A consumer brand wants a stand-on, two-wheeled self-balancing board for teenagers and adults who ride on pavements, in parks and to the bus stop. The rider keeps both hands free, steers with the feet alone and can turn on the spot. The drive must stop when a rider steps off. The board needs lights in front and a status light that the rider can see.

The brand owns no factory. A contract maker builds the board, and ordinary repair shops look after it. They must be able to change one wheel with hand tools and without soldering. The board belongs to the 6.5-inch wheel class, for which the brand's carry bags are cut, and it must take the charger that the brand already stocks. It meets damp pavement and spray from puddles, but is not ridden through water.

| Need | Target or limit |
|---|---|
| Volume | 60,000 a year |
| Rider | 25 to 110 kg |
| Drive rating | 36 V, 700 W |
| Speed on the level | at least 13 km/h |
| Ramp, heaviest rider | 12 degrees, short climbs |
| Range on the level | at least 12 km |
| Length x depth x height | at most 650 x 210 x 200 mm |
| Mass | at most 11.5 kg |
| Standing height, board level | at most 130 mm |
| Ground clearance, board level | at least 25 mm |
| Charger | 42 V, 2 A, three-pin GX12 plug |
| Electrical and battery safety | UL 2272 |
| Factory cost | at most 95 euros |

---

**What two feet ask of the waist**

The heaviest rider puts 540 N on each foot. I place the feet 155 mm either side of the middle and the tyres at 251 mm, so the middle of the board carries 540 N x 96 mm = 52 N m. That moment shapes the whole structure.

Steering comes first. A rigid deck could read toe and heel pressure with four load cells, but these come on top of the tilt sensor that it needs to balance. I prefer two halves that twist against each other, each with a tilt sensor and its own wheel. Equal tilt drives straight, unequal tilt steers and opposite tilt spins the board. This also suits the cost aim, because the twist joint is passive: no motor, spring or encoder.

The joint is a C45 steel tube, 30 mm outside and 23 mm inside, in a 40 mm long bronze bush in each half. Its section modulus is 1,735 mm³, so 52 N m gives 30 MPa. With the pressure spread linearly along a bush, its peak is 6 x 52,000 / (30 x 40²) = 6.5 MPa. Three copper washers take end load and two circlips hold the tube. A 6 mm dowel in a curved slot ends the twist at 15 degrees each way.

Each half has a die-cast A380 frame. Load-bearing plastic shells would save a part, but ABS is about thirty times less stiff. I estimate 0.5 mm of sag at the middle in aluminium, still to be tested; the same ribs in ABS would lose about 15 mm, half the ground clearance. Welded sheet would need many pieces to give the barrel, bosses and axle seat that one casting holds.

**Torque without gears**

The wheel is 165 mm across. On the 12 degree ramp, rider and board together weigh 120 kg and ask 120 x 9.81 x sin 12° x 0.0825 / 2 = 10.1 N m of each wheel. The rating of 350 W a wheel at 480 rpm gives 7 N m, so I plan for 7 N m continuous and 14 N m peak.

A motor inboard with a belt has nowhere to go: the battery bay is 84 mm long and the pack fills it. A gear set inside the wheel would allow a smaller motor, but its backlash lies at zero torque, where a balancing board works all the time. I therefore use a direct-drive motor in each wheel. The stator is 100 mm across and 30 mm long, so the peak shear in the air gap is 14 / (2π x 0.05² x 0.03) = 30 kPa, and half that at the rating. At 0.6 N m an ampere the peak takes 23 A, and the controller holds 25 A.

The stator sheets are rings on a cast aluminium spider. Carrying the steel in to the axle would add about 0.6 kg a wheel, most of the mass margin for the pair.

The axle is held at one end only. It carries about 570 N at a lever of 32.5 mm from the tyre's middle to the frame: 18.5 N m. Across its flat and 8 mm bore the modulus is about 333 mm³, which gives 56 MPa in C45. A 6 mm steel plate and four M8 bolts press it into a half-round seat. The plate lies between two shoulders of the flat, so the axle can't slide out. A 6203 and a 6201 bearing carry the wheel. The tyre is solid rubber: it rides harder than an air tyre, but can't puncture.

**Where twenty cells fit**

Assuming 30 N of drag and 75 per cent efficiency, a kilometre takes 11 Wh. One string of ten 2.2 Ah cells holds 79 Wh, or 7 km. Two strings hold 158 Wh, or 14 km. A third string needs a fourth row of cells, which would reach 55 mm below the axles, through a belly that ends at 53 mm. So it is twenty cells in rows of seven, seven and six. Full power draws about 22 A, 11 A a cell, so they must be high-rate cells.

For UL 2272 the pack has flame-retardant caps, insulation between the rows where the string folds back, a protection board that watches all ten pairs, and a 40 A fuse.

The pack fills one half, so the main board goes in the other. A power board in each half would shorten the motor leads but needs a second controller and set of supplies; the cost aim decides for one board. Its twelve transistors sit on a 3 mm aluminium plate screwed to the frame, which takes their heat. Two battery wires, three motor phases, a Hall cable and four sensor wires pass through the pivot tube in a bundle of about 16 mm.

**Knowing that a foot has left**

Each rubber foot pad lies on a ribbed plate with two stubs. The stubs press silicone domes, whose flags cross infrared beams. The plate sinks 3 mm and lands on the frame, so no switch carries the rider. The flag starts 1 mm above the beam and ends 1 mm below it. The drive stops when both switches of a pad clear.

The light rider is the hard case. A 25 kg child puts 123 N on a foot. If it stands 30 mm from the pad's inner edge support, the domes, 103 mm out, share 36 N. I aim for less than 20 N to trip them, hence dome skirts only 0.9 mm thick.

**Making and putting together**

At 60,000 a year, tooling pays. Frames, hubs, motor covers and spiders are die-cast, with bearing and pivot seats machined afterwards. Covers are moulded ABS. One top cover, pad, window and wheel serve both halves; only the frames, bottom covers and lamp lenses come in two versions. Stator sheets are stamped and interlock in the die. Cells, bearings, magnets, bushes, connectors and screws are bought.

Assembly starts at the pivot, whose circlips and outer washers go in through a hatch in each frame. Each half then gets its pad and top cover from above, and its switches, wheel and sensor board from below. Main board and battery also go in from below, with the bottom covers last. To change a wheel, a shop removes nine cover screws, the sensor tray's four screws and four clamp bolts, and unplugs three phase leads and a Hall plug in that half.

**Against the brief**

| Target | Verdict |
|---|---|
| 60,000 a year | the processes suit it; at 250 working days it is 240 boards a day, which the contract maker has yet to confirm |
| Rider 110 kg | missed: static load met in tube and axle (48 and 100 MPa with all the weight on one foot at a pad's worst end; C45 yields at 305 MPa or more), but a bump may yield the frames; to be strengthened, then tested |
| Rider 25 kg | to be tested at the pad's inner end |
| 36 V, 700 W | 36 V met: ten cells in series; 2 x 350 W not shown until the windings' heating is worked out and tested |
| 13 km/h | met: 480 rpm x 0.518 m = 14.9 km/h; 13 km/h needs 43.8 rad/s x 0.6 V s = 26 V, and ten cells at 3 V still give 30 V |
| 12 degree ramp | met for torque: 10.1 N m, or 11.3 with 30 N of drag, of 14 N m; heating on short climbs to be tested |
| 12 km | to be tested; estimate 14 km |
| Size | met: 584 x 180 x 173 mm |
| 11.5 kg | met as drawn: about 10 kg; added metal, seals and brake resistor must share the other 1.5 kg |
| Standing height | met: 115.5 mm over the pad's ribs |
| Ground clearance | met: 29.5 mm |
| 6.5-inch class | met: 165 mm tyre |
| Charger | met: three-pin GX12 socket, 42 V, 5 A for the charger's 2 A |
| Feet-only steering, turning on the spot | met by the twist joint, 15 degrees each way |
| Stop on stepping off | to be tested; the pad switches cut the drive |
| Lights | met: lamp and status window in each half |
| Wheel change | met: screwdriver and torque wrench with 6 mm hex bit, no soldering |
| Spray | open: to be tested once covers and pads are sealed |
| UL 2272 | to be tested; the ABS covers' flame rating must be settled first |
| 95 euros | not costed; served by one main board, shared parts and a passive joint; needs a priced parts list before release |

Some weak spots remain. The covers meet at a lip without a gasket, and the slot round a pressed pad is open. Spray can get in at both, and through the gaps that the covers leave round the axles and the pivot, so the lip needs a gasket, and the pads, axles and pivot need seals. Two more could throw the rider, and I won't release the board for riding with either. A bump of about 2 g under the heaviest rider may yield the frame at its worst corners and over the axle. Both castings need more metal there. Over the axle they can't grow upward, because the pressed pad lands on the frame's top. Where the metal goes, and how thick, has to be worked out with the clamp bolts' pull added to the bump. The motors are the only brake, and there is no resistor to burn off energy: on a long descent with a full pack the protection board will cut the charging, so the controller can only warn and brake less. It needs a brake resistor that takes the whole braking power whenever the pack can't, and a controller that brings the rider to a stop before the resistor overheats inside the closed covers. Just to hold full speed down 12 degrees, the motors must take (245 - 30) N x 4.14 m/s = 890 W from the heaviest rider, which would warm the 0.65 kg controller frame by about 1.4 degrees a second if it all went there. The stop takes more: at peak torque it begins with 2 x 14 N m x 50.3 rad/s = 1,410 W, less the motors' own losses. The resistor's size, its seat and the time it leaves for the stop have to be worked out from both. None of these changes is in the model yet: it still has the castings without the added metal, and it lacks the seals, the brake resistor and the controller's stop.

design.py (build123d, millimetres) builds the pieces and their assembly, and ends with product, the parts list, where each made piece names the folder of its shop programs. Its other words: bodies: what moves as one, the first standing still; joins: how the copies of a body hold; joints: a tree, each at 0 in the pose drawn; holds_by: the pair that keeps a setting, or hand, or load; flexible: thin and springy; stops: copies that meet at the end of a range; rolls: how it runs on the floor; springs: their two ends; cables: drawn only; order: each copy with the way it comes from, and how far; show: about six seconds of the product at work; along: threaded on before the wire is fixed; bends: pressed aside as the other moves; carries: the load of its use; yearly: how many are made in a year; spec: the ratings, loads, sizes and flows of such a product; drives: what moves each axis; tools: tool points with their payload; balances: it walks, flies, swims or balances; tolerances: datums, sizes and fits that matter, by piece. Part 1 of 3:

FILE: design.py
"""Self-balancing board with 6.5-inch hub motors.

Each half is drawn with x outward from the seam along the axles and z up from them.
Wheel pieces are drawn about their own z, which points outward from the tyre's middle.
"""
import math
from functools import cache

from build123d import *


# ---------------------------------------------------------------- the whole board
TYRE_R = 82.5
WHEEL_X = 251  # seam to the middle of a tyre
TWIST = 12
TWIST_STOP = 15  # each way from level
DRAFT = 1  # degrees, where no other is named

# ---------------------------------------------------------------- covers
# x, half width, depth of the belly, its fullness; height of the deck, width of its edge and that edge's fullness
SKIN = [
    (0, 32, 32, 2.0, 32, 31, 0.56),
    (10, 32, 32, 2.0, 32, 31, 0.56),
    (19, 33, 33, 2.1, 32, 31, 0.57),
    (38, 40, 37, 2.2, 31, 32, 0.59),
    (57, 52, 42, 2.3, 30, 30, 0.62),
    (76, 66, 47, 2.4, 29, 24, 0.65),
    (95, 79, 51, 2.4, 28, 18, 0.68),
    (112, 87, 53, 2.4, 28, 16, 0.7),
    (128, 89, 53, 2.4, 28, 16, 0.7),
    (170, 89, 53, 2.4, 28, 16, 0.7),
    (242, 89, 53, 2.4, 28, 16, 0.7),
]
DECK_Z, BELLY_Z = SKIN[-1][4], -SKIN[-1][2]
WALL, BELLY_WALL = 2.2, 2.8
SEAM = 1.25  # half the gap between the halves
COLLAR = [(0, SEAM), (32.3, SEAM), (33, 2), (33, 7.5), (30.5, 10), (0, 10)]  # r, x
RIM_END, BELLY_END = 237, 224  # the covers' end slants between these
KNEE = (224.5, -42)  # x, z: down from here it stays 2 mm clear of the motor cover
DRAIN_X, DRAIN_D = 211.5, 2
LIP, LIP_X, LIP_H, LIP_PLAY = (1.45, 2.65), (12, 218), 2, 0.15  # on the bottom cover, from and to this far inside its skin
END_WALL = (220.5, 222.5)
AXLE_NOTCH_R = 9.5
PANEL_STEP, PANEL_Z, PANEL_END = 0.9, -12, 203
PANEL = [(6, -70, 0), (PANEL_END + 1, -70, 0), (PANEL_END + 1, PANEL_Z, 22), (6, PANEL_Z, 0)]  # x, z, corner radius
WELLS = [(19, 24), (58, 43.5), (106, 76), (171, 80), (224.5, 81)]  # the lamp displaces the fourth at the front
WELL_D = 7.6
WELL_FLOOR, BOSS_Z = 2.5, -10  # the wells' floors bear on the frame at BOSS_Z
LAMP = [(141, -31, 14), (200, -31, 2), (198, -13, 15), (121, -13, 2)]  # x, z, corner radius
LAMP_BACK, LAMP_EAR_Z = 71.7, -21
LAMP_SCREWS = [(121, 74.5), (207, 74.5)]
PORTS_X, PORT_Z, PORT_D = (128, 150), -19, 12.2  # button and charge socket
PORT_FLOOR, PORT_WALL = 79.5, 2.5
GUARD = [(79, 222.6, 14), (90, 245, 20), (90, 258, 20), (78, 277.5, 14)]  # r, x, corner radius
GUARD_LIP_R = 70
PAD = [(97, -64, 42), (213, -64, 9), (213, 64, 9), (97, 64, 42)]
PAD_TRAVEL, PAD_FLANGE, PAD_TOP = 3, 3.5, 31.8
PAD_PEGS = [(x, y) for x in (122, 150, 178) for y in (-45, 45)]
WINDOW = [(11, -17, 2), (46, -17, 16), (46, 17, 16), (11, 17, 2)]
WINDOW_RING_Z, WINDOW_LEDGE_Z, HOOK_IN = 24, 25.5, 0.25
INDICATOR_SCREWS, INDICATOR_Z = [(54, -9), (54, 9)], 22.3
DECK_SCREWS = [(x, s * y) for x, y in ((75, 36), (141, 73), (199, 73)) for s in (-1, 1)]
DECK_BOSS_D, DECK_BOSS_SINK = 6.2, 1  # the top cover's bosses stand in sockets of the frame

# ---------------------------------------------------------------- frames and pivot
TRAY = [(30, -26.5, 0), (108, -84.5, 55), (240, -84.5, 0), (240, 84.5, 0), (108, 84.5, 55), (30, 26.5, 0)]
TRAY_X = (44, 218.5)
TRAY_RIM_Z, FLOOR_Z, FRAME_TOP, FRAME_WALL = -6, 17, 20, 3
SIDE_WALL, SIDE_RIM_Z = 5.4, -8.5
DECK_SCREW_Z, DRIVER_WAY = FLOOR_Z - 0.5, 6.4
BARREL_R, BARREL_X, BARREL_END_R, SEAT_R = 20.5, (1, 50), 15.8, 19.2
FLANGE_R, FLANGE_X = 28.5, 8
HATCH = (48.5, 64, 20.3)  # from x, to x, half width: the way in for washer and circlip
# The rider's 52 N m leave the barrel by two cheeks and two keels; bulkhead and cross beam hand them on to the side walls.
CHEEK = [(21, 14), (46, 18.5), (46, 23.5), (21, 19)]
KEEL_T, KEEL_Z = 5, -21
FLOOR_RIBS = (98, 114)  # over the heat plate
BEAM_X, BEAM_T = {True: 93.2, False: 87.5}, 4.5  # the face toward the battery or the heat plate
TUBE_D, TUBE_BORE, TUBE_HALF = 30, 23, 57
BUSH_D, BUSH_L = 34, 40  # ISO 3547 wrapped bush 30 x 34 x 40, greased
WASHER_D, WASHER_T = 38, 2
GROOVE_D, GROOVE_W, CIRCLIP_T = 28.6, 1.6, 1.5  # DIN 471, shaft 30
END_PLAY = 0.1
GROOVE_X = BARREL_X[1] + WASHER_T + END_PLAY
PIN_D, PIN_L, PIN_R, PIN_DEPTH, PIN_PRESS = 6, 24, 23, 17.5, 0.02  # ISO 8734 dowel, m6, in a hole reamed under size
SLOT_W, SLOT_DEPTH = 6.4, 5
CLAMP_BOLTS = [(x, y) for x in (194, 211) for y in (-15, 15)]
CLAMP_X, CLAMP_SIZE, CLAMP_T, LOCK_WASHER_T = 202.5, (34, 47), 6, 0.5
CLAMP_HOLE, CLAMP_BOLT_L = 8.5, 25
SEAT_POCKETS = [(189, 192), (197.5, 200.5), (206, 209)]  # three bridges beside them carry the bolts' pull over the axle
AXLE_SEAT_BAND = 0.05  # as cast, each way, so that the seat wraps the axle
DOMES = [(198, -47), (198, 47)]
DOME_Z, DOME_FLANGE, DOME_TOP, DOME_PRELOAD = 2, 1.5, 9, 0.4
FLAG_Z = -17.6  # with the preload 1 mm clear of the beam, and 1 mm past it under a foot
STUB_D = 12
RETAINER_ARM, RETAINER_T, RETAINER_TURN, LUG_R = 17, 2, 45, 12.3
CARRIER_SCREWS = [(x, y) for x in (186, 212) for y in (-69, 69)]
CARRIER_FOOT, CARRIER_FOOT_Y = 2.5, 73.5
BAY_SCREWS = [(x, y) for x in (122, 160) for y in (-73.5, 73.5)]  # for the cage or the heat plate
PILOT = {2.2: 1.7, 2.9: 2.3, 3.5: 2.8}  # holes for tapping screws in plastic
CAST_PILOT, BOSS_D = {2.9: 2.6, 3.5: 3.2}, 7  # and in the die castings

# ---------------------------------------------------------------- wheels
TYRE_HALF, BEAD_HALF = 22, 21.5
TREAD_PITCHES, TREAD_GAP = 72, 1.1
TREAD_RINGS = [(80.6, 4.5), (78.4, 12.5)]  # floor radius and z of the grooves that run all round
TREAD_FLOOR = [(81.2, 4.5), (79, 12.5), (75.8, 17.5), (71.5, 20.6), (71.5, 24)]  # of the cross grooves and sipes
TREAD_FLANK = 22  # of the cross grooves, in degrees
RIM_R, RIM_FLANGE_R = 61, 66.5
TYRE_STRETCH = 0.6  # on the radius
FACE_R, FACE_Z, CAP_Z = 59, 30.5, 41
RIB_R, COVER_SCREW_R, COVER_SCREWS, TAP_DEPTH = 4, 60, 6, 8.5
PETALS = 8
COVER_T = 3
RING_R, RING_Z = (53.3, 56.5), (-13, 20.5)
MAGNETS, MAGNET_R, MAGNET_Z = 30, 50.5, (-12, RING_Z[1])
MAGNET_GAP, LEDGE_R = 0.05, 52.5  # the magnets stand edge to edge on a ledge of the hub
SLOTS, STATOR_R, SLOT_R, STATOR_BORE_R = 27, 50, 37.5, 33
TOOTH_W, TIP_R, TIP_W = 5.2, 47.9, 9.6
SHEETS, SHEET_T, STACK_Z = 60, 0.5, -10
STACK_END = STACK_Z + SHEETS * SHEET_T
INSULATOR_T, KEY_W = 0.5, 4
INTERLOCKS, INTERLOCK_R, INTERLOCK_D, INTERLOCK_H, INTERLOCK_PRESS = 9, 36.5, 2, 0.3, 0.02  # half-sheared pegs that hold the stack together
HALL_ANGLES, HALL_R, HALL_PADS_R, HALL_BOARD_Z = (140, 180, 220), 49.1, 41.8, -14.85  # three slots apart
INNER_BEARING, INNER_BEARING_Z = (17, 40, 12), -23  # 6203
OUTER_BEARING, OUTER_BEARING_Z = (12, 32, 10), 22  # 6201
PRELOAD_GAP = 0.8  # for the wave washer between the axle's shoulder and the outer bearing
AXLE_D, AXLE_BORE, AXLE_FLAT, AXLE_END = 16, 8, 6.5, -64
FLAT_Z, FLAT_PLAY = (-61.2, CLAMP_X + CLAMP_SIZE[0] / 2 - WHEEL_X), 0.2  # its shoulders hold the axle both ways on the clamp plate
KNURL_D, KNURL_Z, WAIST_D = 19, (4, 18), 21
SEAT_PRESS = 0.02  # N7 seats, as the outer rings turn under the load
OUTLET_W, OUTLET_Z = 6.5, (-9.5, 3)  # the leads' way out of the axle
LEADS_Z, LEADS_HALF, SADDLE_R = -1.7, 2.6, 17.2  # the four leads' middle and half their height, where they are tied to the spider

# ---------------------------------------------------------------- battery
CELL_D, CELL_L, CELL_PITCH, CELL_X = 18.4, 65, 18.6, 107  # IEC 18650
SEPARATOR_T = 0.3
NEST = CELL_D + SEPARATOR_T + 0.04  # from a cell of the second row to one of the third
CELL_ROWS = (4.7, 4.7 - CELL_PITCH, 4.7 - CELL_PITCH - math.sqrt(NEST ** 2 - (CELL_PITCH / 2) ** 2))
CELL_POLE, POLE_RING_T = 1.2, 0.3
LINK_T, LINK_W = 0.3, 10
CAP_T, CAP_DEPTH, WIRE_ROOM = 1.2, 9, 1.6  # the balance wires lie between the links and the caps
STANDOFF, SKIRT, END_SHEET_T = 1.5, 8.1, 0.5
WRAP_T, WRAP_LAP = 0.3, 8
CAGE_X, CAGE_T, CAGE_FOOT, CAGE_FOOT_Y, CAGE_PLAY = (114, 165), 2, 2.5, 77.5, 0.2
CUSHION = (40, 80, 4)  # squeezed to 2.8 between pack and frame
END_PAD, END_PAD_AT = (36, 8, 2.2), (37, 10)  # squeezed to 1.5 between the pack's ends and the frame's cross ribs; y and z

# ---------------------------------------------------------------- boards
MAIN_X, MAIN_Z, MAIN_SIZE, MAIN_T = 132.5, -1, (88, 96), 1.6
MAIN_HOLES = [(u, v) for u in (-39, 39) for v in (-27, 27)]
FET_U = [13.5 * (k - 2.5) for k in range(6)]
FET_PIN_V, FET_HOLE_V = 42, 58.5
PHASE_PADS = [(u, 35.5) for u in (-27, 0, 27)]
PLATE_Z, PLATE_T, THERMAL_T = 4, 3, 0.5
MAIN_SOCKETS = {"battery": (-37, 0), "far hall": (-22, -17), "near hall": (26, 17), "far sensor": (-24, 17), "near sensor": (38, -1), "button": (14, -17), "charge": (-4, -17)}
SENSOR_X, SENSOR_Z, SENSOR_SIZE, SENSOR_T = 201, -27, (34, 114), 1.6
SENSOR_HOLES = [(u, v) for u in (-12, 12) for v in (-33, 33)]
SENSOR_SOCKETS = {"main": (-11, 20), "indicator": (-11, -20), "lamp": (11, 0)}
THIN_BOARD = 1.2
LAMP_BOARD, LAMP_BOARD_AT, LAMP_PADS_U = (60, 17.5), (166, -21.8), 12.5
INDICATOR_X, INDICATOR_SIZE, INDICATOR_PADS_U = 36, (44, 26), 20
BMS_INSET, BMS_NOTCH = 1.7, (18, -20)  # inside the skirt's outline; the corner of the notch under its sockets
BMS_SOCKETS, GH_PITCH = {"taps": -20, "thermistor": -4}, 1.25  # JST GH, along the notch
BMS_OUTPUT = (46, -19)
XT60_PITCH, XT60_H = 7.2, 16


# ================================================================ features
def slope(height, draft=DRAFT):
    return abs(height) * math.tan(math.radians(draft))


def polar(r, degrees):
    return r * math.cos(math.radians(degrees)), r * math.sin(math.radians(degrees))


def rect(x0, x1, y0, y1, r=0):
    return [(x0, y0, r), (x1, y0, r), (x1, y1, r), (x0, y1, r)]


def outline(corners, grow=0.0, z=0.0):
    """A closed wire through corners (x, y, radius), anticlockwise, moved outward by grow."""
    points = [Vector(c[0], c[1], z) for c in corners]
    runs = []
    for k, (p, corner) in enumerate(zip(points, corners)):
        a, b = (p - points[k - 1]).normalized(), (points[(k + 1) % len(points)] - p).normalized()
        half = math.atan2(a.cross(b).Z, a.dot(b)) / 2
        out, side = Vector(a.Y + b.Y, -a.X - b.X).normalized(), math.copysign(1, half)
        p += out * (grow / math.cos(half))
        r = max(corner[2] + side * grow, 0.3) if len(corner) > 2 and corner[2] else 0
        leg = r * math.tan(abs(half))
        runs.append([p - a * leg, p - out * (side * r * (1 / math.cos(half) - 1)), p + b * leg] if r else [p])
    edges = []
    for run, following in zip(runs, runs[1:] + runs[:1]):
        edges += [Edge.make_three_point_arc(*run)] if len(run) > 1 else []
        edges.append(Edge.make_line(run[-1], following[0]))
    return Wire(edges)


def pad(corners, *levels, on=Plane.XY):
    """An outline carried through levels (height, growth): a boss, rib or pocket with its draft."""
    if len(levels) == 2 and levels[0][1] == levels[1][1]:
        (z0, grow), (z1, _) = levels
        return Solid.extrude(on * Face(outline(corners, grow, z0)), on.z_dir * (z1 - z0))
    return Solid.make_loft([on * outline(corners, grow, z) for z, grow in levels], ruled=True)


def rib(corners, root, tip, draft=DRAFT, on=Plane.XY):
    """The outline at its tip, growing by the draft toward its root."""
    return pad(corners, (root, slope(tip - root, draft)), (tip, 0), on=on)


def spun(profile, at=(0, 0), degrees=360, grow=0.0):
    """A profile (r, z, corner radius) turned about an upright axis."""
    return Solid.revolve(Plane.XZ * Face(outline(profile, grow)), degrees, Axis.Z).moved(Pos(*at))


def post(at, root, tip, d, draft=DRAFT):
    """A round boss or core pin, d across at its tip."""
    return spun([(0, root), (d / 2 + slope(tip - root, draft), root), (d / 2, tip), (0, tip)], at)


def rod(x0, x1, r, y=0, z=0):
    """A cylinder along x."""
    return Solid.make_cylinder(r, x1 - x0, Plane((x0, y, z), x_dir=(0, 0, 1), z_dir=(1, 0, 0)))


def brick(x0, x1, y0, y1, z0, z1):
    return Solid.make_box(x1 - x0, y1 - y0, z1 - z0, Plane((x0, y0, z0)))


def ring(r0, r1, z0, z1):
    return spun(rect(r0, r1, z0, z1))


def around(shape, count, start=0):
    return [shape.rotate(Axis.Z, start + 360 * k / count) for k in range(count)]


SIDE = Plane.XZ  # outlines in x and z; heights run toward -y


# ================================================================ the skin
def skin_at(x):
    """The row of SKIN at x, on a smooth curve that never overshoots its rows."""
    rates = [[(q - p) / (b[0] - a[0]) for p, q in zip(a, b)] for a, b in zip(SKIN, SKIN[1:])]
    slopes = [rates[0], *([2 * p * q / (p + q) if p * q > 0 else 0 for p, q in zip(a, b)] for a, b in zip(rates, rates[1:])), rates[-1]]
    k = min(max(sum(row[0] <= x for row in SKIN) - 1, 0), len(SKIN) - 2)
    step = SKIN[k + 1][0] - SKIN[k][0]
    t = (x - SKIN[k][0]) / step
    return [(1 + 2 * t) * (1 - t) ** 2 * a + t * (1 - t) ** 2 * step * p + t * t * (3 - 2 * t) * b + t * t * (t - 1) * step * q
            for a, b, p, q in zip(SKIN[k], SKIN[k + 1], slopes[k], slopes[k + 1])]


def sections(inset):
    """Rows at even steps, inset square to the surface."""
    for k in range(23):
        x = SKIN[-1][0] * k / 22
        _, w, b, n, h, c, full = skin_at(x)
        across, down = (inset * math.hypot(1, skin_at(x + 0.5)[i] - skin_at(x - 0.5)[i]) for i in (1, 2))
        yield x, w - across, b - down, n, h - inset, c - inset, full


def half_oval(x, w, b, n):
    turns = [math.pi * k / 10 for k in range(11)]
    reach = [(abs(math.cos(t)) ** n + abs(math.sin(t)) ** n) ** (-1 / n) for t in turns]
    points = [Vector(x, w * r * math.cos(t), -b * r * math.sin(t)) for t, r in zip(turns, reach)]
    ways = [Vector(0, -slope(b, 2), way * b) * (math.pi / 10) for way in (-1, 1)]
    return Wire([Edge.make_spline(points, ways, parameters=list(range(11)), scale=False), Edge.make_line(points[-1], points[0])])


@cache
def belly(inset=0.0):
    """The body under the axles: half ovals that grow fuller toward the wheel."""
    return Solid.make_loft([half_oval(*row[:4]) for row in sections(inset)])


@cache
def panel():
    """What is let into the belly to give the panel's edge; it runs out at a bevel toward the wheel."""
    _, w, b, n, *_ = SKIN[-1]
    bevel = Solid.make_loft([half_oval(PANEL_END + x, w - inset, b - inset, n) for x, inset in ((-0.6, PANEL_STEP + 0.5), (1.4, -1.5))], ruled=True)
    return along_y(PANEL, 1, -100, 100) - belly(PANEL_STEP) - bevel


@cache
def deck(inset=0.0):
    """The body over the axles: round at the waist, flat with rounded edges under the feet."""
    wires = []
    for x, w, _, _, h, c, full in sections(inset):
        edge = [[Vector(x, s * y, z) for y, z in ((w, 0), (w - slope(full * h, 2), full * h), (w - c * (1 - full), h), (w - c, h))] for s in (1, -1)]
        wires.append(Wire([Edge.make_bezier(*edge[0]), Edge.make_line(edge[0][-1], edge[1][-1]), Edge.make_bezier(*edge[1][::-1]), Edge.make_line(edge[1][0], edge[0][0])]))
    return Solid.make_loft(wires)


def over_wheel(profile, grow=0.0):
    """The upper half of a profile (r, x, corner radius) turned about the axles."""
    return Solid.revolve(Face(outline([(x, r, *more) for r, x, *more in profile[::-1]], grow)), 180, Axis.X)


def guard(inset=0.0):
    """The wheel guard as a solid."""
    inner, outer = END_WALL[0] - 0.2, GUARD[-1][1] + 1.5
    return over_wheel([(-inset, inner), *GUARD, (-inset, outer)], -inset)


def along_y(corners, front, y0, y1, grow=0.0, draft=0.0):
    """A side outline carried from y0 out to y1 on one side, opening by the draft."""
    return pad(corners, (-front * y0, grow), (-front * y1, grow + math.copysign(slope(y1 - y0, draft), draft)), on=SIDE)


def along_x(corners, x0, x1, grow=0.0):
    """A section in y and z, carried from x0 to x1."""
    return pad(corners, (x0, grow), (x1, grow), on=Plane.YZ)


def wells(front):
    """Each screw well with the height of its floor's top; the outer pair screw into the top cover."""
    return [((x, s * y), 0 if k == 4 else BOSS_Z) for k, (x, y) in enumerate(WELLS) for s in (-1, 1) if (k, s) != (3, front)]


def cover_length():
    """What lies between the seam and the covers' slanted end."""
    return along_y([(SEAM, -70), (BELLY_END, -70), (BELLY_END, BELLY_Z), KNEE, (RIM_END, 0), (RIM_END, 5), (SEAM, 5)], 1, -100, 100)


def inside_seam(*levels):
    """The covers' outline where they meet, carried through levels (height, inset)."""
    wires = []
    for z, inset in levels:
        rear, front = ([Vector(x, s * w, z) for x, w, *_ in sections(inset)][::-s] for s in (-1, 1))
        wires.append(Wire([Edge.make_spline(rear, parameters=list(range(23))), Edge.make_line(rear[-1], front[0]),
                           Edge.make_spline(front, parameters=list(range(23))), Edge.make_line(front[-1], rear[0])]))
    return Solid.make_loft(wires, ruled=True)


def cover_lip():
    """Stands in a rebate of the top cover: it lines the two up, and turns spray away."""
    wall = inside_seam((0, LIP[0]), (LIP_H, LIP[0] + 0.15)) - inside_seam((-1, LIP[1] + 0.02), (LIP_H + 1, LIP[1] - 0.06))
    return wall & pad(rect(*LIP_X, -95, 95), (0, 0), (LIP_H, -0.1))


def cover_rebate():
    top = LIP_H + 2 * LIP_PLAY
    return inside_seam((-1, LIP[0] - LIP_PLAY - 0.07), (top, LIP[0] - LIP_PLAY + 0.15)) & pad(rect(*LIP_X, -95, 95), (-1, 0.6), (top, 0.4))


def lamp_opening(front):
    return along_y(LAMP, front, LAMP_BACK, 130, draft=0.6)


def port_openings(front):
    """The recess and the two holes for button and charge socket."""
    recess = rect(PORTS_X[0] - 7.8, PORTS_X[1] + 7.8, PORT_Z - 7.8, PORT_Z + 7.8, 7.6)
    holes = [Solid.make_cylinder(PORT_D / 2, 6, Plane((x, -front * (PORT_FLOOR - 4), PORT_Z), z_dir=(0, -front, 0))) for x in PORTS_X]
    return [along_y(recess, -front, PORT_FLOOR, 130, draft=1), *holes]


def bottom_cover(front, ports):
    """front: the side of the lamp, 1 or -1 in y."""
    with BuildPart() as room:
        add(belly(BELLY_WALL))
        add(rib(rect(END_WALL[0], END_WALL[1], -95, 95), -60, 1, 0.5), mode=Mode.SUBTRACT)
        add([post(at, -60, top, WELL_D + 3.6, 0.5) for at, top in wells(front)], mode=Mode.SUBTRACT)
        add([post((x, front * y), -50, LAMP_EAR_Z, 6) for x, y in LAMP_SCREWS], mode=Mode.SUBTRACT)
        if ports:
            y0, y1 = sorted((-front * (PORT_FLOOR - PORT_WALL + 0.16), -front * 95))
            add(rib(rect(PORTS_X[0] - 10.5, PORTS_X[1] + 10.5, y0, y1, 3), -50, PORT_Z + 9.8, 0.5), mode=Mode.SUBTRACT)
    with BuildPart() as part:
        add(belly())
        add(panel(), mode=Mode.SUBTRACT)
        add(over_wheel(COLLAR).rotate(Axis.X, 180))
        add(cover_length(), mode=Mode.INTERSECT)
        add(room.part, mode=Mode.SUBTRACT)
        add(cover_lip())
        add([rod(END_WALL[0] - 2, END_WALL[1] + 2, AXLE_NOTCH_R), post((DRAIN_X, 0), BELLY_Z - 1, BELLY_Z + 5, DRAIN_D, 0)], mode=Mode.SUBTRACT)
        add([post(at, -60, top - WELL_FLOOR, WELL_D, 0.5) for at, top in wells(front)], mode=Mode.SUBTRACT)
        add([post(at, top - 4, top + 1, 3.9, 0) for at, top in wells(front)], mode=Mode.SUBTRACT)
        add([post((x, front * y), LAMP_EAR_Z + 1, LAMP_EAR_Z - 8.2, PILOT[2.9], 0) for x, y in LAMP_SCREWS], mode=Mode.SUBTRACT)
        add([lamp_opening(front), *(port_openings(front) if ports else [])], mode=Mode.SUBTRACT)
    return part.part


def make_battery_cover():
    return bottom_cover(1, False)


def make_controller_cover():
    return bottom_cover(-1, True)


@cache
def make_right_lens():
    """A cup that lies flush with the panel, with a slotted ear at each end."""
    with BuildPart() as part:
        add(belly(PANEL_STEP) & along_y(LAMP, 1, LAMP_BACK, 95, -0.1, -0.6))
        for (x, y), root in zip(LAMP_SCREWS, (136, 195)):
            x0, x1 = sorted((root, x + math.copysign(3.5, x - root)))
            add(along_y(rect(x0, x1, LAMP_EAR_Z, LAMP_EAR_Z + 2), 1, LAMP_BACK, y + 3.2, draft=-0.6))
            add(pad(rect(x - 1.6, x + 1.6, LAMP_BACK - 3, y + 1.6, 1.5), (LAMP_EAR_Z - 1, 0), (LAMP_EAR_Z + 3, 0)), mode=Mode.SUBTRACT)
        add(belly(PANEL_STEP + 1.8) & along_y(LAMP, 1, LAMP_BACK - 1, 95, -1.7, -1.5), mode=Mode.SUBTRACT)
    return part.part


def make_left_lens():
    with BuildPart() as part:
        add(mirror(make_right_lens(), Plane.XZ, mode=Mode.PRIVATE))
    return part.part


def make_top_cover():
    inside = DECK_Z - WALL
    with BuildPart() as room:
        add(deck(WALL) & rib(rect(-5, RIM_END - WALL - 0.5, -100, 100), -1, 40))
        add(pad(rect(END_WALL[0], END_WALL[1], -95, 95), (-1, 0), (40, 0.5)), mode=Mode.SUBTRACT)
        add(guard(WALL))
        add([post((WELLS[4][0], s * WELLS[4][1]), 40, 0, 7.2, 0.5) for s in (-1, 1)], mode=Mode.SUBTRACT)
        add([post(at, 40, FRAME_TOP - DECK_BOSS_SINK, DECK_BOSS_D) for at in DECK_SCREWS], mode=Mode.SUBTRACT)
        add([post(at, 40, INDICATOR_Z, 4.8) for at in INDICATOR_SCREWS], mode=Mode.SUBTRACT)
        add(pad(WINDOW, (WINDOW_RING_Z, 1.5), (40, 1.8)), mode=Mode.SUBTRACT)
    with BuildPart() as part:
        add(deck() & pad(rect(6, RIM_END, -100, 100), (-1, 0), (40, -0.6)))
        add(over_wheel(COLLAR))
        add(guard())
        add(pad(PAD, (DECK_Z - 1, 5), (DECK_Z + 1, 3)))  # bezel
        add(room.part, mode=Mode.SUBTRACT)
        add(cover_rebate(), mode=Mode.SUBTRACT)
        add([rod(WHEEL_X, 290, GUARD_LIP_R), rod(END_WALL[0] - 2, END_WALL[1] + 2, AXLE_NOTCH_R)], mode=Mode.SUBTRACT)
        add(pad(PAD, (inside - 2, 0.25), (DECK_Z + 2, 0.4)), mode=Mode.SUBTRACT)
        add(pad(WINDOW, (WINDOW_RING_Z - 1, 0.05), (36, 0.2)), mode=Mode.SUBTRACT)
        add([brick(14, 28, *sorted((s * 14, s * 18)), WINDOW_RING_Z, WINDOW_LEDGE_Z) for s in (-1, 1)])
        add([post((WELLS[4][0], s * WELLS[4][1]), -1, 22.5, PILOT[3.5] - 0.25, 0.5) for s in (-1, 1)], mode=Mode.SUBTRACT)
        add([post(at, FRAME_TOP - 2, FRAME_TOP + 6.6, PILOT[2.9], 0) for at in DECK_SCREWS], mode=Mode.SUBTRACT)
        add([post(at, INDICATOR_Z - 1, INDICATOR_Z + 6, PILOT[2.2], 0) for at in INDICATOR_SCREWS], mode=Mode.SUBTRACT)
    return part.part


def make_indicator_window():
    """A flush cap on the cover's ledges, with a snap hook at each end."""
    x0, x1 = WINDOW[0][0], WINDOW[1][0]
    with BuildPart() as hollow:
        add(deck(1.6))
        add([pad(rect(15, 27, *sorted((s * 14.8, s * 19))), (WINDOW_LEDGE_Z, 0), (35, 0.15)) for s in (-1, 1)], mode=Mode.SUBTRACT)
    with BuildPart() as part:
        add(deck() & pad(WINDOW, (WINDOW_LEDGE_Z, -0.1), (36, -0.2)))
        add(hollow.part, mode=Mode.SUBTRACT)
        for x, way, top in ((x0 + HOOK_IN, -1, 31), (x1 - HOOK_IN, 1, 29.6)):
            catch = WINDOW_RING_Z - 0.1
            hook = [(-1, 22.7), (0.1, 22.7), (0.75, catch - 0.3), (0.75, catch), (0, catch), (0, top), (-1.15, top)]
            add(along_y([(x + way * u, z) for u, z in hook][::way], 1, -2.5, 2.5))
    return part.part


# ================================================================ foot pads and switches
PLATE_TOP, PLATE_SKIN, PEG_D = DECK_Z, 2, 4


def make_foot_pad():
    """A rubber mat with a fan of ribs and barbed pegs. Its flange lies under the top cover; a thin lip carries its inner end, and folds under a foot."""
    flange_top, under, r = DECK_Z - WALL, PLATE_TOP - PLATE_SKIN, PEG_D / 2
    peg = [(0, under - 2.4), (r - 0.5, under - 2.4), (r + 0.6, under - 0.5), (r + 0.6, under), (r, under), (r, PLATE_TOP), (0, PLATE_TOP)]
    with BuildPart() as part:
        add(pad(PAD, (flange_top - 2, PAD_FLANGE), (flange_top, PAD_FLANGE)))
        add(pad(PAD, (flange_top, 0), (PAD_TOP - 1, -0.1), (PAD_TOP, -1.1)))
        fan = [rib(rect(20, 150, -2.2, 2.2), PAD_TOP - 0.5, PAD_TOP + 1.2, 15).moved(Pos(70, 3 * k) * Rot(0, 0, 3.6 * k)) for k in range(-5, 6)]
        add(Compound(fan) & pad(PAD, (PAD_TOP - 1, -5), (PAD_TOP + 2, -5.5)))
        add(pad(PAD, (flange_top - 3, -2.9), (PLATE_TOP, -3)), mode=Mode.SUBTRACT)
        add([spun(peg, at) for at in PAD_PEGS])
        add(rib(rect(PAD[0][0] - 2.5, PAD[0][0] - 1.5, -20, 20), flange_top - 2, FRAME_TOP))
    return part.part


def make_pad_plate():
    """A ribbed plate that lands on the frame, with a hollow stub over each switch."""
    under, landing = PLATE_TOP - PLATE_SKIN, FRAME_TOP + PAD_TRAVEL
    with BuildPart() as part:
        add(pad(PAD, (landing, -3.2), (PLATE_TOP, -3.1)))
        add(pad(PAD, (landing, -4.7), (under, -4.7)), mode=Mode.SUBTRACT)
        grid = [brick(x - 0.7, x + 0.7, -70, 70, landing, under) for x in range(115, 190, 14)]
        grid += [brick(90, 220, y - 0.7, y + 0.7, landing, under) for y in range(-36, 37, 18)]
        add([bar & pad(PAD, (landing, -4), (under, -4)) for bar in grid])
        add([post(at, under, DOME_TOP - DOME_PRELOAD, STUB_D - 0.2, 0.5) for at in DOMES])
        add([post(at, PLATE_TOP, DOME_TOP + 1.6, STUB_D - 4, 0.5) for at in DOMES], mode=Mode.SUBTRACT)
        add([post(at, under, PLATE_TOP, PEG_D, 0) for at in PAD_PEGS], mode=Mode.SUBTRACT)
    return part.part


def make_switch_dome():
    """A silicone spring with a skirt of 0.9, light enough for a child; its flag dips into the infrared switch."""
    seat = DOME_Z - DOME_FLANGE
    with BuildPart() as part:
        with BuildSketch(Plane.XZ):
            Polygon((0, 4.5), (4, 4.5), (4.4, 6.6), (5.4, 6.6), (10.4, seat), (14, seat), (14, DOME_Z), (10.4, DOME_Z), (5.7, 7.65), (5.6, DOME_TOP), (0, DOME_TOP), align=None)
        revolve(axis=Axis.Z)
        add(rib(rect(-2.5, 2.5, -0.7, 0.7), 4.5, FLAG_Z))
        add(around(brick(LUG_R - 0.1, 15, -3.35, 3.35, seat, DOME_Z), 2, RETAINER_TURN), mode=Mode.SUBTRACT)
    return part.part


def make_dome_retainer():
    """A ring that clamps the dome's flange; its two lugs key the dome and bottom on the frame."""
    with BuildPart() as part:
        with BuildSketch():
            Circle(15)
            SlotCenterToCenter(2 * RETAINER_ARM, 7)
            Circle(10.5, mode=Mode.SUBTRACT)
        extrude(amount=RETAINER_T)
        with BuildSketch(Plane.XY.offset(RETAINER_T)):
            SlotCenterToCenter(2 * RETAINER_ARM, 6.6)
            Rectangle(2 * LUG_R, 10, mode=Mode.SUBTRACT)
        extrude(amount=DOME_FLANGE - 0.2, taper=2)
        with GridLocations(2 * RETAINER_ARM, 0, 2, 1):
            Hole(1.6)
    return part.part


def driver_ways(z0, z1, shift=0):
    """Notches through which the deck screws are reached, so that a top cover comes off by itself."""
    half = DRIVER_WAY / 2
    return [pad(rect(x - shift - half, x - shift + half, *sorted((y - math.copysign(half, y), 1.3 * y)), half - 0.2), (z0, 0), (z1, 0)) for x, y in DECK_SCREWS[2:]]


CARRIER_FLOOR = SENSOR_Z + 2
CARRIER = rect(183, 218.5, -62, 62, 4)


def carrier_notch():
    """Room for the clamp plate and the motor's leads."""
    return pad(rect(170, 230, -24, 24), (CARRIER_FLOOR + 2, 0), (TRAY_RIM_Z, 1))


def make_sensor_carrier():
    """A tray under the axle clamp, with the sensor board under its floor."""
    holes = [(SENSOR_X + u, v) for u, v in SENSOR_HOLES]
    with BuildPart() as part:
        add(pad(CARRIER, (CARRIER_FLOOR, -0.4), (TRAY_RIM_Z, 0)))
        add([pad(rect(181.5, 216.5, *sorted((s * 55, s * CARRIER_FOOT_Y)), 3), (TRAY_RIM_Z - CARRIER_FOOT, 0), (TRAY_RIM_Z, 0)) for s in (-1, 1)])
        add(pad(CARRIER, (CARRIER_FLOOR + 2, -2.3), (TRAY_RIM_Z, -2)), mode=Mode.SUBTRACT)
        add(carrier_notch(), mode=Mode.SUBTRACT)
        add([post(at, CARRIER_FLOOR, SENSOR_Z, 6) for at in holes] + [post(at, CARRIER_FLOOR + 2, SENSOR_Z + 10, 5.6) for at in holes])
        add([rib(rect(*sorted((x, CARRIER[x > SENSOR_X][0] + math.copysign(1.2, SENSOR_X - x))), y - 1.5, y + 1.5), CARRIER_FLOOR + 1, SENSOR_Z + 9.5) for x, y in holes])
        add([post(at, SENSOR_Z, SENSOR_Z + 8.5, PILOT[2.9] - 0.1, 0.6) for at in holes], mode=Mode.SUBTRACT)
        add([pad(rect(x - 5, x + 5, y - 8.5, y + 8.5, 1.5), (CARRIER_FLOOR, 0), (CARRIER_FLOOR + 2, 0)) for x, y in DOMES], mode=Mode.SUBTRACT)
        add([post(at, TRAY_RIM_Z - CARRIER_FOOT, TRAY_RIM_Z, 3.9, 0) for at in CARRIER_SCREWS], mode=Mode.SUBTRACT)
        add(driver_ways(TRAY_RIM_Z - CARRIER_FOOT, TRAY_RIM_Z), mode=Mode.SUBTRACT)
    return part.part


def make_infrared_switch():
    """Slotted photo-interrupter: 5 mm gap, a beam 1 mm high at 7.5 over its base."""
    with BuildPart() as part:
        Box(6, 14, 10, align=(Align.CENTER, Align.CENTER, Align.MIN))
        with Locations((0, 0, 2.5)):
            Box(6, 5, 10, align=(Align.CENTER, Align.CENTER, Align.MIN), mode=Mode.SUBTRACT)
    return part.part


# ================================================================ frames and pivot
RETAINER_Z = DOME_Z - DOME_FLANGE - RETAINER_T
RETAINER_SCREWS = [(x + u, y + v) for x, y in DOMES for u, v in (polar(s * RETAINER_ARM, RETAINER_TURN) for s in (1, -1))]
SLOT_SWEEP = TWIST_STOP - math.degrees((SLOT_W - PIN_D) / 2 / PIN_R)


def both_ways(corners, z0, z1, draft=1.5):
    """An outline at the parting plane, drafted toward both dies; a negative draft makes an opening."""
    way = math.copysign(1, draft)
    return pad(corners, (z0, -way * slope(z0, abs(draft))), (0, 0), (z1, -way * slope(z1, abs(draft))))


def tray(inset=0.0):
    """The frame's tray as a solid, with chamfered upper edges."""
    sides = pad(TRAY, (SIDE_RIM_Z, -0.2), (0, 0), (11, -0.35), (FRAME_TOP, -6.5))
    ends = both_ways(rect(*TRAY_X, -90, 90), SIDE_RIM_Z, FRAME_TOP)
    if inset:
        side = inset * SIDE_WALL / FRAME_WALL
        sides = pad(TRAY, (SIDE_RIM_Z - 1, 0.3 - side), (12 - inset / 2, -0.3 - side), (FRAME_TOP - inset, -6.5 - inset * 0.6))
        ends = rib(rect(TRAY_X[0] + inset + 0.6, TRAY_X[1] - inset - 0.4, -90, 90), SIDE_RIM_Z - 1, FRAME_TOP, 1.5)
    return sides & ends


def hatch():
    return both_ways(rect(HATCH[0] + 0.6, HATCH[1], -HATCH[2], HATCH[2], 2), -24, FRAME_TOP + 1, -1.5)


def bay_top(battery):
    """The height of the bosses that carry the cage or the heat plate."""
    return 0 if battery else PLATE_Z + PLATE_T


def frame_pilots(battery):
    """Place, height of the mouth, depth and diameter of each hole for a tapping screw."""
    holes = [(at, top, 11.5, CAST_PILOT[3.5]) for at, top in wells(1 if battery else -1) if top]
    holes += [(at, TRAY_RIM_Z, 11.5, CAST_PILOT[3.5]) for at in CARRIER_SCREWS]
    holes += [(at, bay_top(battery), 11.5 if battery else 11, CAST_PILOT[3.5]) for at in BAY_SCREWS]
    return holes + [(at, DOME_Z - 0.2, 7.5, CAST_PILOT[2.9]) for at in RETAINER_SCREWS]


def both_sides(corners):
    """An outline and its mirror image across the axles."""
    return [corners, [(x, -y, *more) for x, y, *more in corners[::-1]]]


@cache
def frame_casting(battery):
    """The frame before its bores and holes."""
    root, seat_z, beam, keel_y = FLOOR_Z + 1, -5, BEAM_X[battery], HATCH[2] + KEEL_T
    with BuildPart() as room:
        add(tray(FRAME_WALL))
        fillet(room.edges().group_by(Axis.Z)[-1], 1.5)
        add([rib(rect(177.3, 179.5, *sorted((s * 14, s * 90))), root, TRAY_RIM_Z + 2, 1.5) for s in (-1, 1)], mode=Mode.SUBTRACT)
        add([post(at, root, bay_top(battery), BOSS_D, 1.5) for at in BAY_SCREWS], mode=Mode.SUBTRACT)
        add([rib(rect(x - 1.5, x + 1.5, *sorted((y, 1.2 * y))), root, bay_top(battery) + 0.5, 1.5) for x, y in BAY_SCREWS], mode=Mode.SUBTRACT)
        add([post(at, root, DECK_SCREW_Z, 7, 3) for at in DECK_SCREWS], mode=Mode.SUBTRACT)
    with BuildPart() as part:
        add(tray())
        add(room.part, mode=Mode.SUBTRACT)
        add(pad(rect(210, 222, -78, 78), (SIDE_RIM_Z - 1, 0.5), (TRAY_RIM_Z, 0)), mode=Mode.SUBTRACT)
        # neck: bulkhead, keels, cross beam, barrel with its cheeks, flange and webs
        add(both_ways(rect(TRAY_X[0], HATCH[0] + 1.5, -keel_y - 0.2, keel_y + 0.2), KEEL_Z, FRAME_TOP))
        keel_side = along_y([(47, KEEL_Z + 0.5), (56, KEEL_Z + 0.5), (76, SIDE_RIM_Z), (beam - 1, SIDE_RIM_Z), (beam - 1, root), (47, root)], 1, -40, 40)
        add([rib(side, root, KEEL_Z) & keel_side for side in both_sides(rect(46, beam + 5, HATCH[2] + 0.2, keel_y))])
        add(rib(rect(beam - BEAM_T, beam, -85, 85), root, SIDE_RIM_Z) & tray(1))
        if not battery:
            add([rib(rect(x - 1.5, x + 1.5, -85, 85), root, bay_top(battery) + 1, 1.5) & tray(1) for x in FLOOR_RIBS])
        add(hatch(), mode=Mode.SUBTRACT)
        cheek_side = along_y([(22, -9), (38, -19), (47, -19), (47, 19), (38, 19), (22, 12)], 1, -40, 40)
        add([both_ways(side, -20, 20) & cheek_side for side in both_sides(CHEEK)])
        add([rod(BARREL_X[0], HATCH[0] - 0.5, BARREL_R), rod(*BARREL_X, SEAT_R)])
        flange = [(0, BARREL_X[0]), (FLANGE_R, BARREL_X[0]), (FLANGE_R, FLANGE_X - 0.6, 1), (BARREL_R - 1, FLANGE_X), (0, FLANGE_X)]
        add(spun(flange).rotate(Axis.Y, 90))
        add(both_ways([(6, -27), (22, -28), (47, -38), (47, 38), (22, 28), (6, 27)], -1.5, 1.5, 3))
        if battery:
            add(pad(rect(5, 22.5, -5.2, 5.2, 2.5), (-PIN_R - 5.2, -2.2), (-PIN_R - 3, 0), (-15, 0.4)))
        # bosses for the bottom cover and the sensor carrier
        for at, top in wells(1 if battery else -1):
            if top:
                add(spun([(0, top), (BOSS_D / 2, top), (3.8, 0), (3.65, 4), (2.5, 5), (0, 5)], at))
                if at[0] > HATCH[0]:
                    add(post(at, root, 0, 7.6, 0.8) & tray(1))
        add([post(at, root, TRAY_RIM_Z, BOSS_D) for at in CARRIER_SCREWS])
        add([rib(rect(x, TRAY_X[1] - 1.5, y - 2.6, y + 2.6), root, TRAY_RIM_Z + 0.5) for x, y in CARRIER_SCREWS if x > CLAMP_X])
        # axle seat between four bosses
        add(rib(rect(186, TRAY_X[1] - 1.5, -11, 11, 2), root, seat_z, 1.5))
        add([post(at, root, seat_z, 13.4, 1.5) for at in CLAMP_BOLTS])
        add([rib(side, root, seat_z) for side in both_sides([(211, 18), (216.5, 18), (216.5, 32), (215.3, 32), (211, 21)])])
        add([rib(rect(*span, -6, 6, 1.2), FRAME_TOP + 1, AXLE_D / 2 + 3.5, 3) for span in SEAT_POCKETS], mode=Mode.SUBTRACT)
        add(rod(184, 222, AXLE_D / 2), mode=Mode.SUBTRACT)
        add(pad(rect(184, 222, -AXLE_D / 2, AXLE_D / 2), (TRAY_RIM_Z - 1, 0.4), (0, 0)), mode=Mode.SUBTRACT)
        add(along_x([(-40, TRAY_RIM_Z - 0.5), (40, TRAY_RIM_Z - 0.5), (24, seat_z), (-24, seat_z)], 214, 222), mode=Mode.SUBTRACT)
        # switch towers, each with the guide for a stub
        add([post(at, root, DOME_Z - 0.2, 28.6, 1.5) for at in DOMES] + [post(at, root, DOME_Z - 0.2, 6, 1.5) for at in RETAINER_SCREWS])
        add([spun([(0, 0), (12, 0), (11.5, FLOOR_Z), (8.9, FLOOR_Z), (8.7, 13), (0, 13)], at) for at in DOMES], mode=Mode.SUBTRACT)
        add([post(at, FRAME_TOP + 1, 12, STUB_D + 0.3, 1.5) for at in DOMES], mode=Mode.SUBTRACT)
        add([post(at, FRAME_TOP + 1, FRAME_TOP - DECK_BOSS_SINK, DECK_BOSS_D + 0.3, 15) for at in DECK_SCREWS], mode=Mode.SUBTRACT)
    return part.part


def stop_slot():
    """The curved slot that ends the twist."""
    with BuildSketch(Plane.YZ.offset(BARREL_X[0])) as slot:
        with BuildLine() as path:
            CenterArc((0, 0), PIN_R, -90 - SLOT_SWEEP, 2 * SLOT_SWEEP)
        SlotArc(path.edges()[0], SLOT_W)
    return slot.sketch


def frame(battery):
    x0, x1 = BARREL_X
    bore = [(0, x0), (BUSH_D / 2 + 0.5, x0), (BUSH_D / 2, x0 + 0.5), (BUSH_D / 2, x0 + BUSH_L + 1), (16, x0 + BUSH_L + 1), (BARREL_END_R, x1), (0, x1)]
    dowel = [(0, 0), ((PIN_D - PIN_PRESS) / 2, 0), ((PIN_D - PIN_PRESS) / 2, PIN_DEPTH), (2.9, PIN_DEPTH), (2.9, PIN_DEPTH + 0.55), (0, PIN_DEPTH + 1.6)]
    with BuildPart() as part:
        add(frame_casting(battery))
        add(spun(bore).rotate(Axis.Y, 90), mode=Mode.SUBTRACT)
        if battery:
            add(spun(dowel).moved(Pos(x0, 0, -PIN_R) * Rot(0, 90, 0)), mode=Mode.SUBTRACT)
        else:
            extrude(stop_slot(), amount=SLOT_DEPTH, dir=(1, 0, 0), mode=Mode.SUBTRACT)
        add([post(at, TRAY_RIM_Z, FRAME_TOP, 8, 0) for at in CLAMP_BOLTS], mode=Mode.SUBTRACT)  # M8
        add([post(at, DECK_SCREW_Z, FRAME_TOP, 3.2, 0) for at in DECK_SCREWS], mode=Mode.SUBTRACT)
        add([post(at, z, z + depth, d, 0) for at, z, depth, d in frame_pilots(battery)], mode=Mode.SUBTRACT)
    return part.part


def make_battery_frame():
    return frame(True)


def make_controller_frame():
    return frame(False)


TUBE_PLAY = 0.04


def make_pivot_tube():
    with BuildPart() as part:
        with BuildSketch():
            Circle((TUBE_D - TUBE_PLAY) / 2)
            Circle(TUBE_BORE / 2, mode=Mode.SUBTRACT)
        extrude(amount=TUBE_HALF, both=True)
        chamfer(part.edges().filter_by(GeomType.CIRCLE), 0.8)
        add([ring(GROOVE_D / 2, TUBE_D, *sorted((s * GROOVE_X, s * (GROOVE_X + GROOVE_W)))) for s in (-1, 1)], mode=Mode.SUBTRACT)
    return part.part


def sleeve(bore, outside, length):
    with BuildPart() as part:
        with BuildSketch():
            Circle(outside / 2)
            Circle(bore / 2, mode=Mode.SUBTRACT)
        extrude(amount=length)
    return part.part


WASHER_BORE = TUBE_D + 0.3


def make_thrust_washer():
    return sleeve(WASHER_BORE, WASHER_D, WASHER_T)


def make_pivot_bush():
    return sleeve(TUBE_D, BUSH_D + 0.06, BUSH_L)


def make_circlip():
    with BuildPart() as part:
        with BuildSketch():
            with Locations((-0.6, 0)):
                Circle(17.2)
            with Locations((16.8, 0)):
                RectangleRounded(5.4, 11, 2)
            Circle(GROOVE_D / 2, mode=Mode.SUBTRACT)
            with Locations((17, 0)):
                Rectangle(10, 1.6, mode=Mode.SUBTRACT)
            with Locations((16.8, 3.1), (16.8, -3.1)):
                Circle(1, mode=Mode.SUBTRACT)
        extrude(amount=CIRCLIP_T)
    return part.part


def make_stop_pin():
    with BuildPart() as part:
        Cylinder((PIN_D + 0.01) / 2, PIN_L, align=(Align.CENTER, Align.CENTER, Align.MIN))
        chamfer(part.edges().filter_by(GeomType.CIRCLE), 0.6)
    return part.part


def make_clamp_plate():
    """Lies in the axle's flat, between its two shoulders; the notch takes the collar at the axle's end."""
    with BuildPart() as part:
        with BuildSketch() as plate:
            Rectangle(*CLAMP_SIZE)
            with Locations((WHEEL_X + FLAT_Z[0] + FLAT_PLAY - CLAMP_X, 0)):
                Rectangle(10, 15, align=(Align.MAX, Align.CENTER), mode=Mode.SUBTRACT)
            fillet(plate.vertices(), 2)
        extrude(amount=CLAMP_T)
        with Locations(*[(x - CLAMP_X, y) for x, y in CLAMP_BOLTS]):
            Hole(CLAMP_HOLE / 2)
    return part.part


# ================================================================ wheels
def tyre_section():
    """A crowned tread with round shoulders, and a bead that lies between flange and cover."""
    shoulder, wall = (79.2, 14.5), (69.5, TYRE_HALF)
    with BuildSketch(Plane.XZ) as section:
        with BuildLine():
            crown = ThreePointArc((shoulder[0], -shoulder[1]), (TYRE_R, 0), shoulder)
            for s in (-1, 1):
                TangentArc((shoulder[0], s * shoulder[1]), (wall[0], s * wall[1]), tangent=(crown % (s > 0)) * s)
                Polyline((wall[0], s * wall[1]), (RIM_FLANGE_R + 1, s * wall[1]), (RIM_FLANGE_R + 0.3, s * BEAD_HALF), (RIM_R - 1, s * BEAD_HALF))
            Line((RIM_R - 1, -BEAD_HALF), (RIM_R - 1, BEAD_HALF))
        make_face()
    return section.sketch


def rim_seat(z0, z1, less=0.0):
    """The hub's seat with its six driving ribs, drafted toward the open end."""
    ribs = around(post((COVER_SCREW_R - less, 0), z1, z0, 2 * RIB_R, 0.8), COVER_SCREWS, 30)
    return post((0, 0), z1, z0, 2 * (RIM_R - less), 0.8).fuse(*ribs)

def make_tyre():
    """Solid rubber: three rows of blocks with slanted grooves, and siped shoulders."""
    pitch, (inner, outer), half = 360 / TREAD_PITCHES, (z for _, z in TREAD_RINGS), TREAD_GAP / 2
    over_floor = along_y([*((r, -z) for r, z in TREAD_FLOOR[::-1]), *TREAD_FLOOR, (90, 24), (90, -24)][::-1], 1, -4, 4)
    floor, mouth = {z: r for r, z in TREAD_FLOOR}, 0.3 + slope(2, TREAD_FLANK)
    vee = lambda z, y: outline([(floor[abs(z)] + u, y + v) for u, v in ((0, -0.3), (2, -mouth), (2, mouth), (0, 0.3))], z=z)
    slanted = lambda z0, z1, y: Solid.make_loft([vee(z0, -y), vee(z1, y)], ruled=True)
    grooves = [slanted(-outer, -inner, 1.6), slanted(-inner, inner, -2.2), slanted(inner, outer, 1.6)]
    sipes = [brick(70, 85, -0.45, 0.45, *sorted((s * outer, s * 24))) & over_floor for s in (-1, 1)]
    with BuildPart() as segment:
        revolve(tyre_section(), Axis.Z, pitch)
        add([spun(rect(r, 85, s * z - half, s * z + half), degrees=pitch) for r, z in TREAD_RINGS for s in (-1, 1)], mode=Mode.SUBTRACT)
        add([groove.rotate(Axis.Z, pitch / 2) for groove in grooves], mode=Mode.SUBTRACT)
        add([sipe.rotate(Axis.Z, pitch * share) for sipe in sipes for share in (0.25, 0.75)], mode=Mode.SUBTRACT)
    across = lambda face: any(all(abs(v.Y * math.cos(t) - v.X * math.sin(t)) < 1e-4 for v in face.vertices()) for t in (0, math.radians(pitch)))
    skin = Compound([face for face in segment.faces() if not across(face)])
    with BuildPart() as part:
        add(Solid(Shell([face for turned in around(skin, TREAD_PITCHES) for face in turned.faces()])).cut(rim_seat(-BEAD_HALF - 1, BEAD_HALF + 1, TYRE_STRETCH)), clean=False)
    return part.part


HUB_FLANGE_Z = BEAD_HALF + 2.5
HUB_DOME = [(FACE_R - 7, FACE_Z), (FACE_R - 8, FACE_Z + 0.8), (14, CAP_Z - 2)]


def make_hub():
    """The cup that carries tyre, magnet ring and outer bearing."""
    seat, z0, z1 = (OUTER_BEARING[1] - SEAT_PRESS) / 2, OUTER_BEARING_Z, OUTER_BEARING_Z + OUTER_BEARING[2]
    face = [(0, BEAD_HALF), (RIM_FLANGE_R, BEAD_HALF), (RIM_FLANGE_R, HUB_FLANGE_Z), (FACE_R, HUB_FLANGE_Z), (FACE_R, FACE_Z - 1), (FACE_R - 1, FACE_Z),
            *HUB_DOME, (12, CAP_Z), (0, CAP_Z)]
    room = [(0, -BEAD_HALF), (RING_R[1] + 0.5, -BEAD_HALF), (RING_R[1], -BEAD_HALF + 0.5), (RING_R[1], RING_Z[1]), (LEDGE_R, RING_Z[1]), (LEDGE_R - 0.3, 27.2, 2), (20.6, 33.4, 1.5),
            (20, z0), (seat + 0.5, z0), (seat, z0 + 0.5), (seat, z1), (12.5, z1), (12, 36.5, 1), (0, 37)]
    petal = [(19, -2.6, 2), (48, -13, 4), (48, 13, 4), (19, 2.6, 2)]
    under_petals = spun([(0, 20), (FACE_R, 20), *[(r, z - 1.2, *more) for r, z, *more in HUB_DOME[1:]], (0, CAP_Z - 3.2)])
    with BuildPart() as part:
        add(spun(face))
        add(rim_seat(-BEAD_HALF, BEAD_HALF))
        add(spun(room), mode=Mode.SUBTRACT)
        add(Compound(around(pad(petal, (29, -0.6), (CAP_Z, 0.6)), PETALS, 180 / PETALS)) - under_petals, mode=Mode.SUBTRACT)
        add(around(post((COVER_SCREW_R, 0), -BEAD_HALF, -BEAD_HALF + TAP_DEPTH, 4, 0), COVER_SCREWS, 30), mode=Mode.SUBTRACT)  # M4
    return part.part


COVER_Z = -BEAD_HALF - COVER_T
MOTOR_SCREWS = [polar(COVER_SCREW_R, 30 + 360 * k / COVER_SCREWS) for k in range(COVER_SCREWS)]
SPIGOT_R, SPIGOT_L = RING_R[1] - 0.03, 3
CSK_D = 9  # ISO 10642 M4


def make_motor_cover():
    """Closes the hub, keeps the tyre on and carries the inner bearing."""
    seat, z0, z1 = (INNER_BEARING[1] - SEAT_PRESS) / 2, INNER_BEARING_Z, INNER_BEARING_Z + INNER_BEARING[2]
    under = -BEAD_HALF
    with BuildPart() as part:
        add(spun([(15, z0 - 3), (23, z0 - 3), (27, COVER_Z), (RIM_FLANGE_R - 1, COVER_Z), (RIM_FLANGE_R, COVER_Z + 1), (RIM_FLANGE_R, under), (SPIGOT_R, under),
                  (SPIGOT_R, under + SPIGOT_L - 0.5), (SPIGOT_R - 0.5, under + SPIGOT_L), (53.6, under + SPIGOT_L), (53.2, under, 0.8), (24, under, 1.5), (23.5, z1, 1.5),
                  (seat + 0.5, z1), (seat, z1 - 0.5), (seat, z0), (15, z0)]))
        with Locations(Plane.XY.offset(COVER_Z).reverse()), PolarLocations(COVER_SCREW_R, COVER_SCREWS, 30):
            CounterSinkHole(2.25, CSK_D / 2, COVER_T, 90)
    return part.part


RING_PRESS = 0.1  # and knurled, as the hub grows away from the ring when hot


def make_rotor_ring():
    with BuildPart() as part:
        with BuildSketch(Plane.XY.offset(RING_Z[0])):
            Circle(RING_R[1] + RING_PRESS / 2)
            Circle(RING_R[0], mode=Mode.SUBTRACT)
        extrude(amount=RING_Z[1] - RING_Z[0])
        chamfer(part.edges().filter_by(GeomType.CIRCLE).group_by(Axis.Z)[-1].sort_by(SortBy.RADIUS)[-1], 0.6)
    return part.part


def make_magnet():
    width = 360 / MAGNETS - math.degrees(MAGNET_GAP / MAGNET_R)
    with BuildPart() as part:
        add(spun(rect(MAGNET_R, RING_R[0] - 0.05, *MAGNET_Z), degrees=width).rotate(Axis.Z, -width / 2))
    return part.part


def hall_section(play=0.0):
    """A Hall sensor seen along the axle, its bevelled face toward the magnets."""
    half = [(HALL_R - 0.75, 2 + play), (HALL_R + play / 2, 2 + play), (HALL_R + 0.7 + play / 2, 1.3 + play)]
    return [(r, -t) for r, t in half] + half[::-1]


def lamination_blank():
    """Three slots' mouths are widened to dovetails, which hold the Hall sensors back from the magnets."""
    seat = hall_section(0.04)
    dovetail = [(TIP_R - 1, seat[0][1]), *seat[1:3], (STATOR_R + 1, seat[2][1]), (STATOR_R + 1, seat[3][1]), *seat[3:5], (TIP_R - 1, seat[5][1])]
    with BuildPart() as part:
        with BuildSketch():
            Circle(SLOT_R)
            with PolarLocations(0, SLOTS):
                Polygon((SLOT_R - 1, -TOOTH_W / 2), (TIP_R, -TOOTH_W / 2), (TIP_R, -TIP_W / 2), (STATOR_R + 1, -TIP_W / 2),
                        (STATOR_R + 1, TIP_W / 2), (TIP_R, TIP_W / 2), (TIP_R, TOOTH_W / 2), (SLOT_R - 1, TOOTH_W / 2), align=None)
            Circle(STATOR_R, mode=Mode.INTERSECT)
            Circle(STATOR_BORE_R, mode=Mode.SUBTRACT)
            with Locations((STATOR_BORE_R, 0)):
                Rectangle(2.4, KEY_W - 0.1)
            with Locations(*[Rot(0, 0, angle) for angle in HALL_ANGLES]):
                Polygon(*dovetail, align=None, mode=Mode.SUBTRACT)
        extrude(amount=SHEET_T)
    return part.part


PEGS = [polar(INTERLOCK_R, 360 * k / INTERLOCKS) for k in range(INTERLOCKS)]


def make_lamination():
    with BuildPart() as part:
        add(lamination_blank())
        add([post(at, SHEET_T, SHEET_T + INTERLOCK_H, INTERLOCK_D, 0) for at in PEGS])
        add([post(at, 0, INTERLOCK_H, INTERLOCK_D - INTERLOCK_PRESS, 0) for at in PEGS], mode=Mode.SUBTRACT)
    return part.part


def make_end_insulator():
    with BuildPart() as part:
        with BuildSketch():
            Circle(SLOT_R + 0.2)
            with PolarLocations((SLOT_R + STATOR_R) / 2 - 1, SLOTS):
                Rectangle(STATOR_R - SLOT_R, TOOTH_W + 0.3)
            Circle(STATOR_BORE_R + 0.2, mode=Mode.SUBTRACT)
            with Locations(*PEGS):
                Circle(INTERLOCK_D / 2 + 0.1, mode=Mode.SUBTRACT)
        extrude(amount=INSULATOR_T)
    return part.part


def make_winding():
    """Twenty-seven coils of eleven turns in star, with the ring of their connections."""
    z0, z1, half = STACK_Z - INSULATOR_T, STACK_END + INSULATOR_T, TOOTH_W / 2 + 0.2
    coil = pad(rect(-4.2, 4.2, z0 - 3.3, z1 + 3.3, 3.6), (SLOT_R + 0.5, 0), (TIP_R - 0.3, 1), on=Plane.YZ) - brick(SLOT_R, STATOR_R, -half, half, z0, z1)
    with BuildPart() as part:
        add(ring(SLOT_R - 1.5, SLOT_R + 1.2, z0 - 3, z0 - 0.3))
        add(around(coil, SLOTS))
    return part.part


SPIDER_PRESS, SPIDER_RIM_R, SPIDER_FLANGE_R, SPIDER_WEB_Z = 0.1, 29, 35.5, (8, 11)
SPIDER_END, SPIDER_GATE_R = STACK_END + 5, 35


def spider_keyway():
    return pad(rect(STATOR_BORE_R - 1.3, STATOR_BORE_R + 2, -KEY_W / 2, KEY_W / 2), (STACK_Z - INSULATOR_T, 0.4), (STACK_END + INSULATOR_T, 0))


def spider_notch():
    """The leads' way through the rim, well away from the cover's turning boss."""
    return rib(rect(-STATOR_BORE_R - 2, 2 - SPIDER_RIM_R, -7.5, 7.5), STACK_Z - 2, STACK_Z + 5, 3)
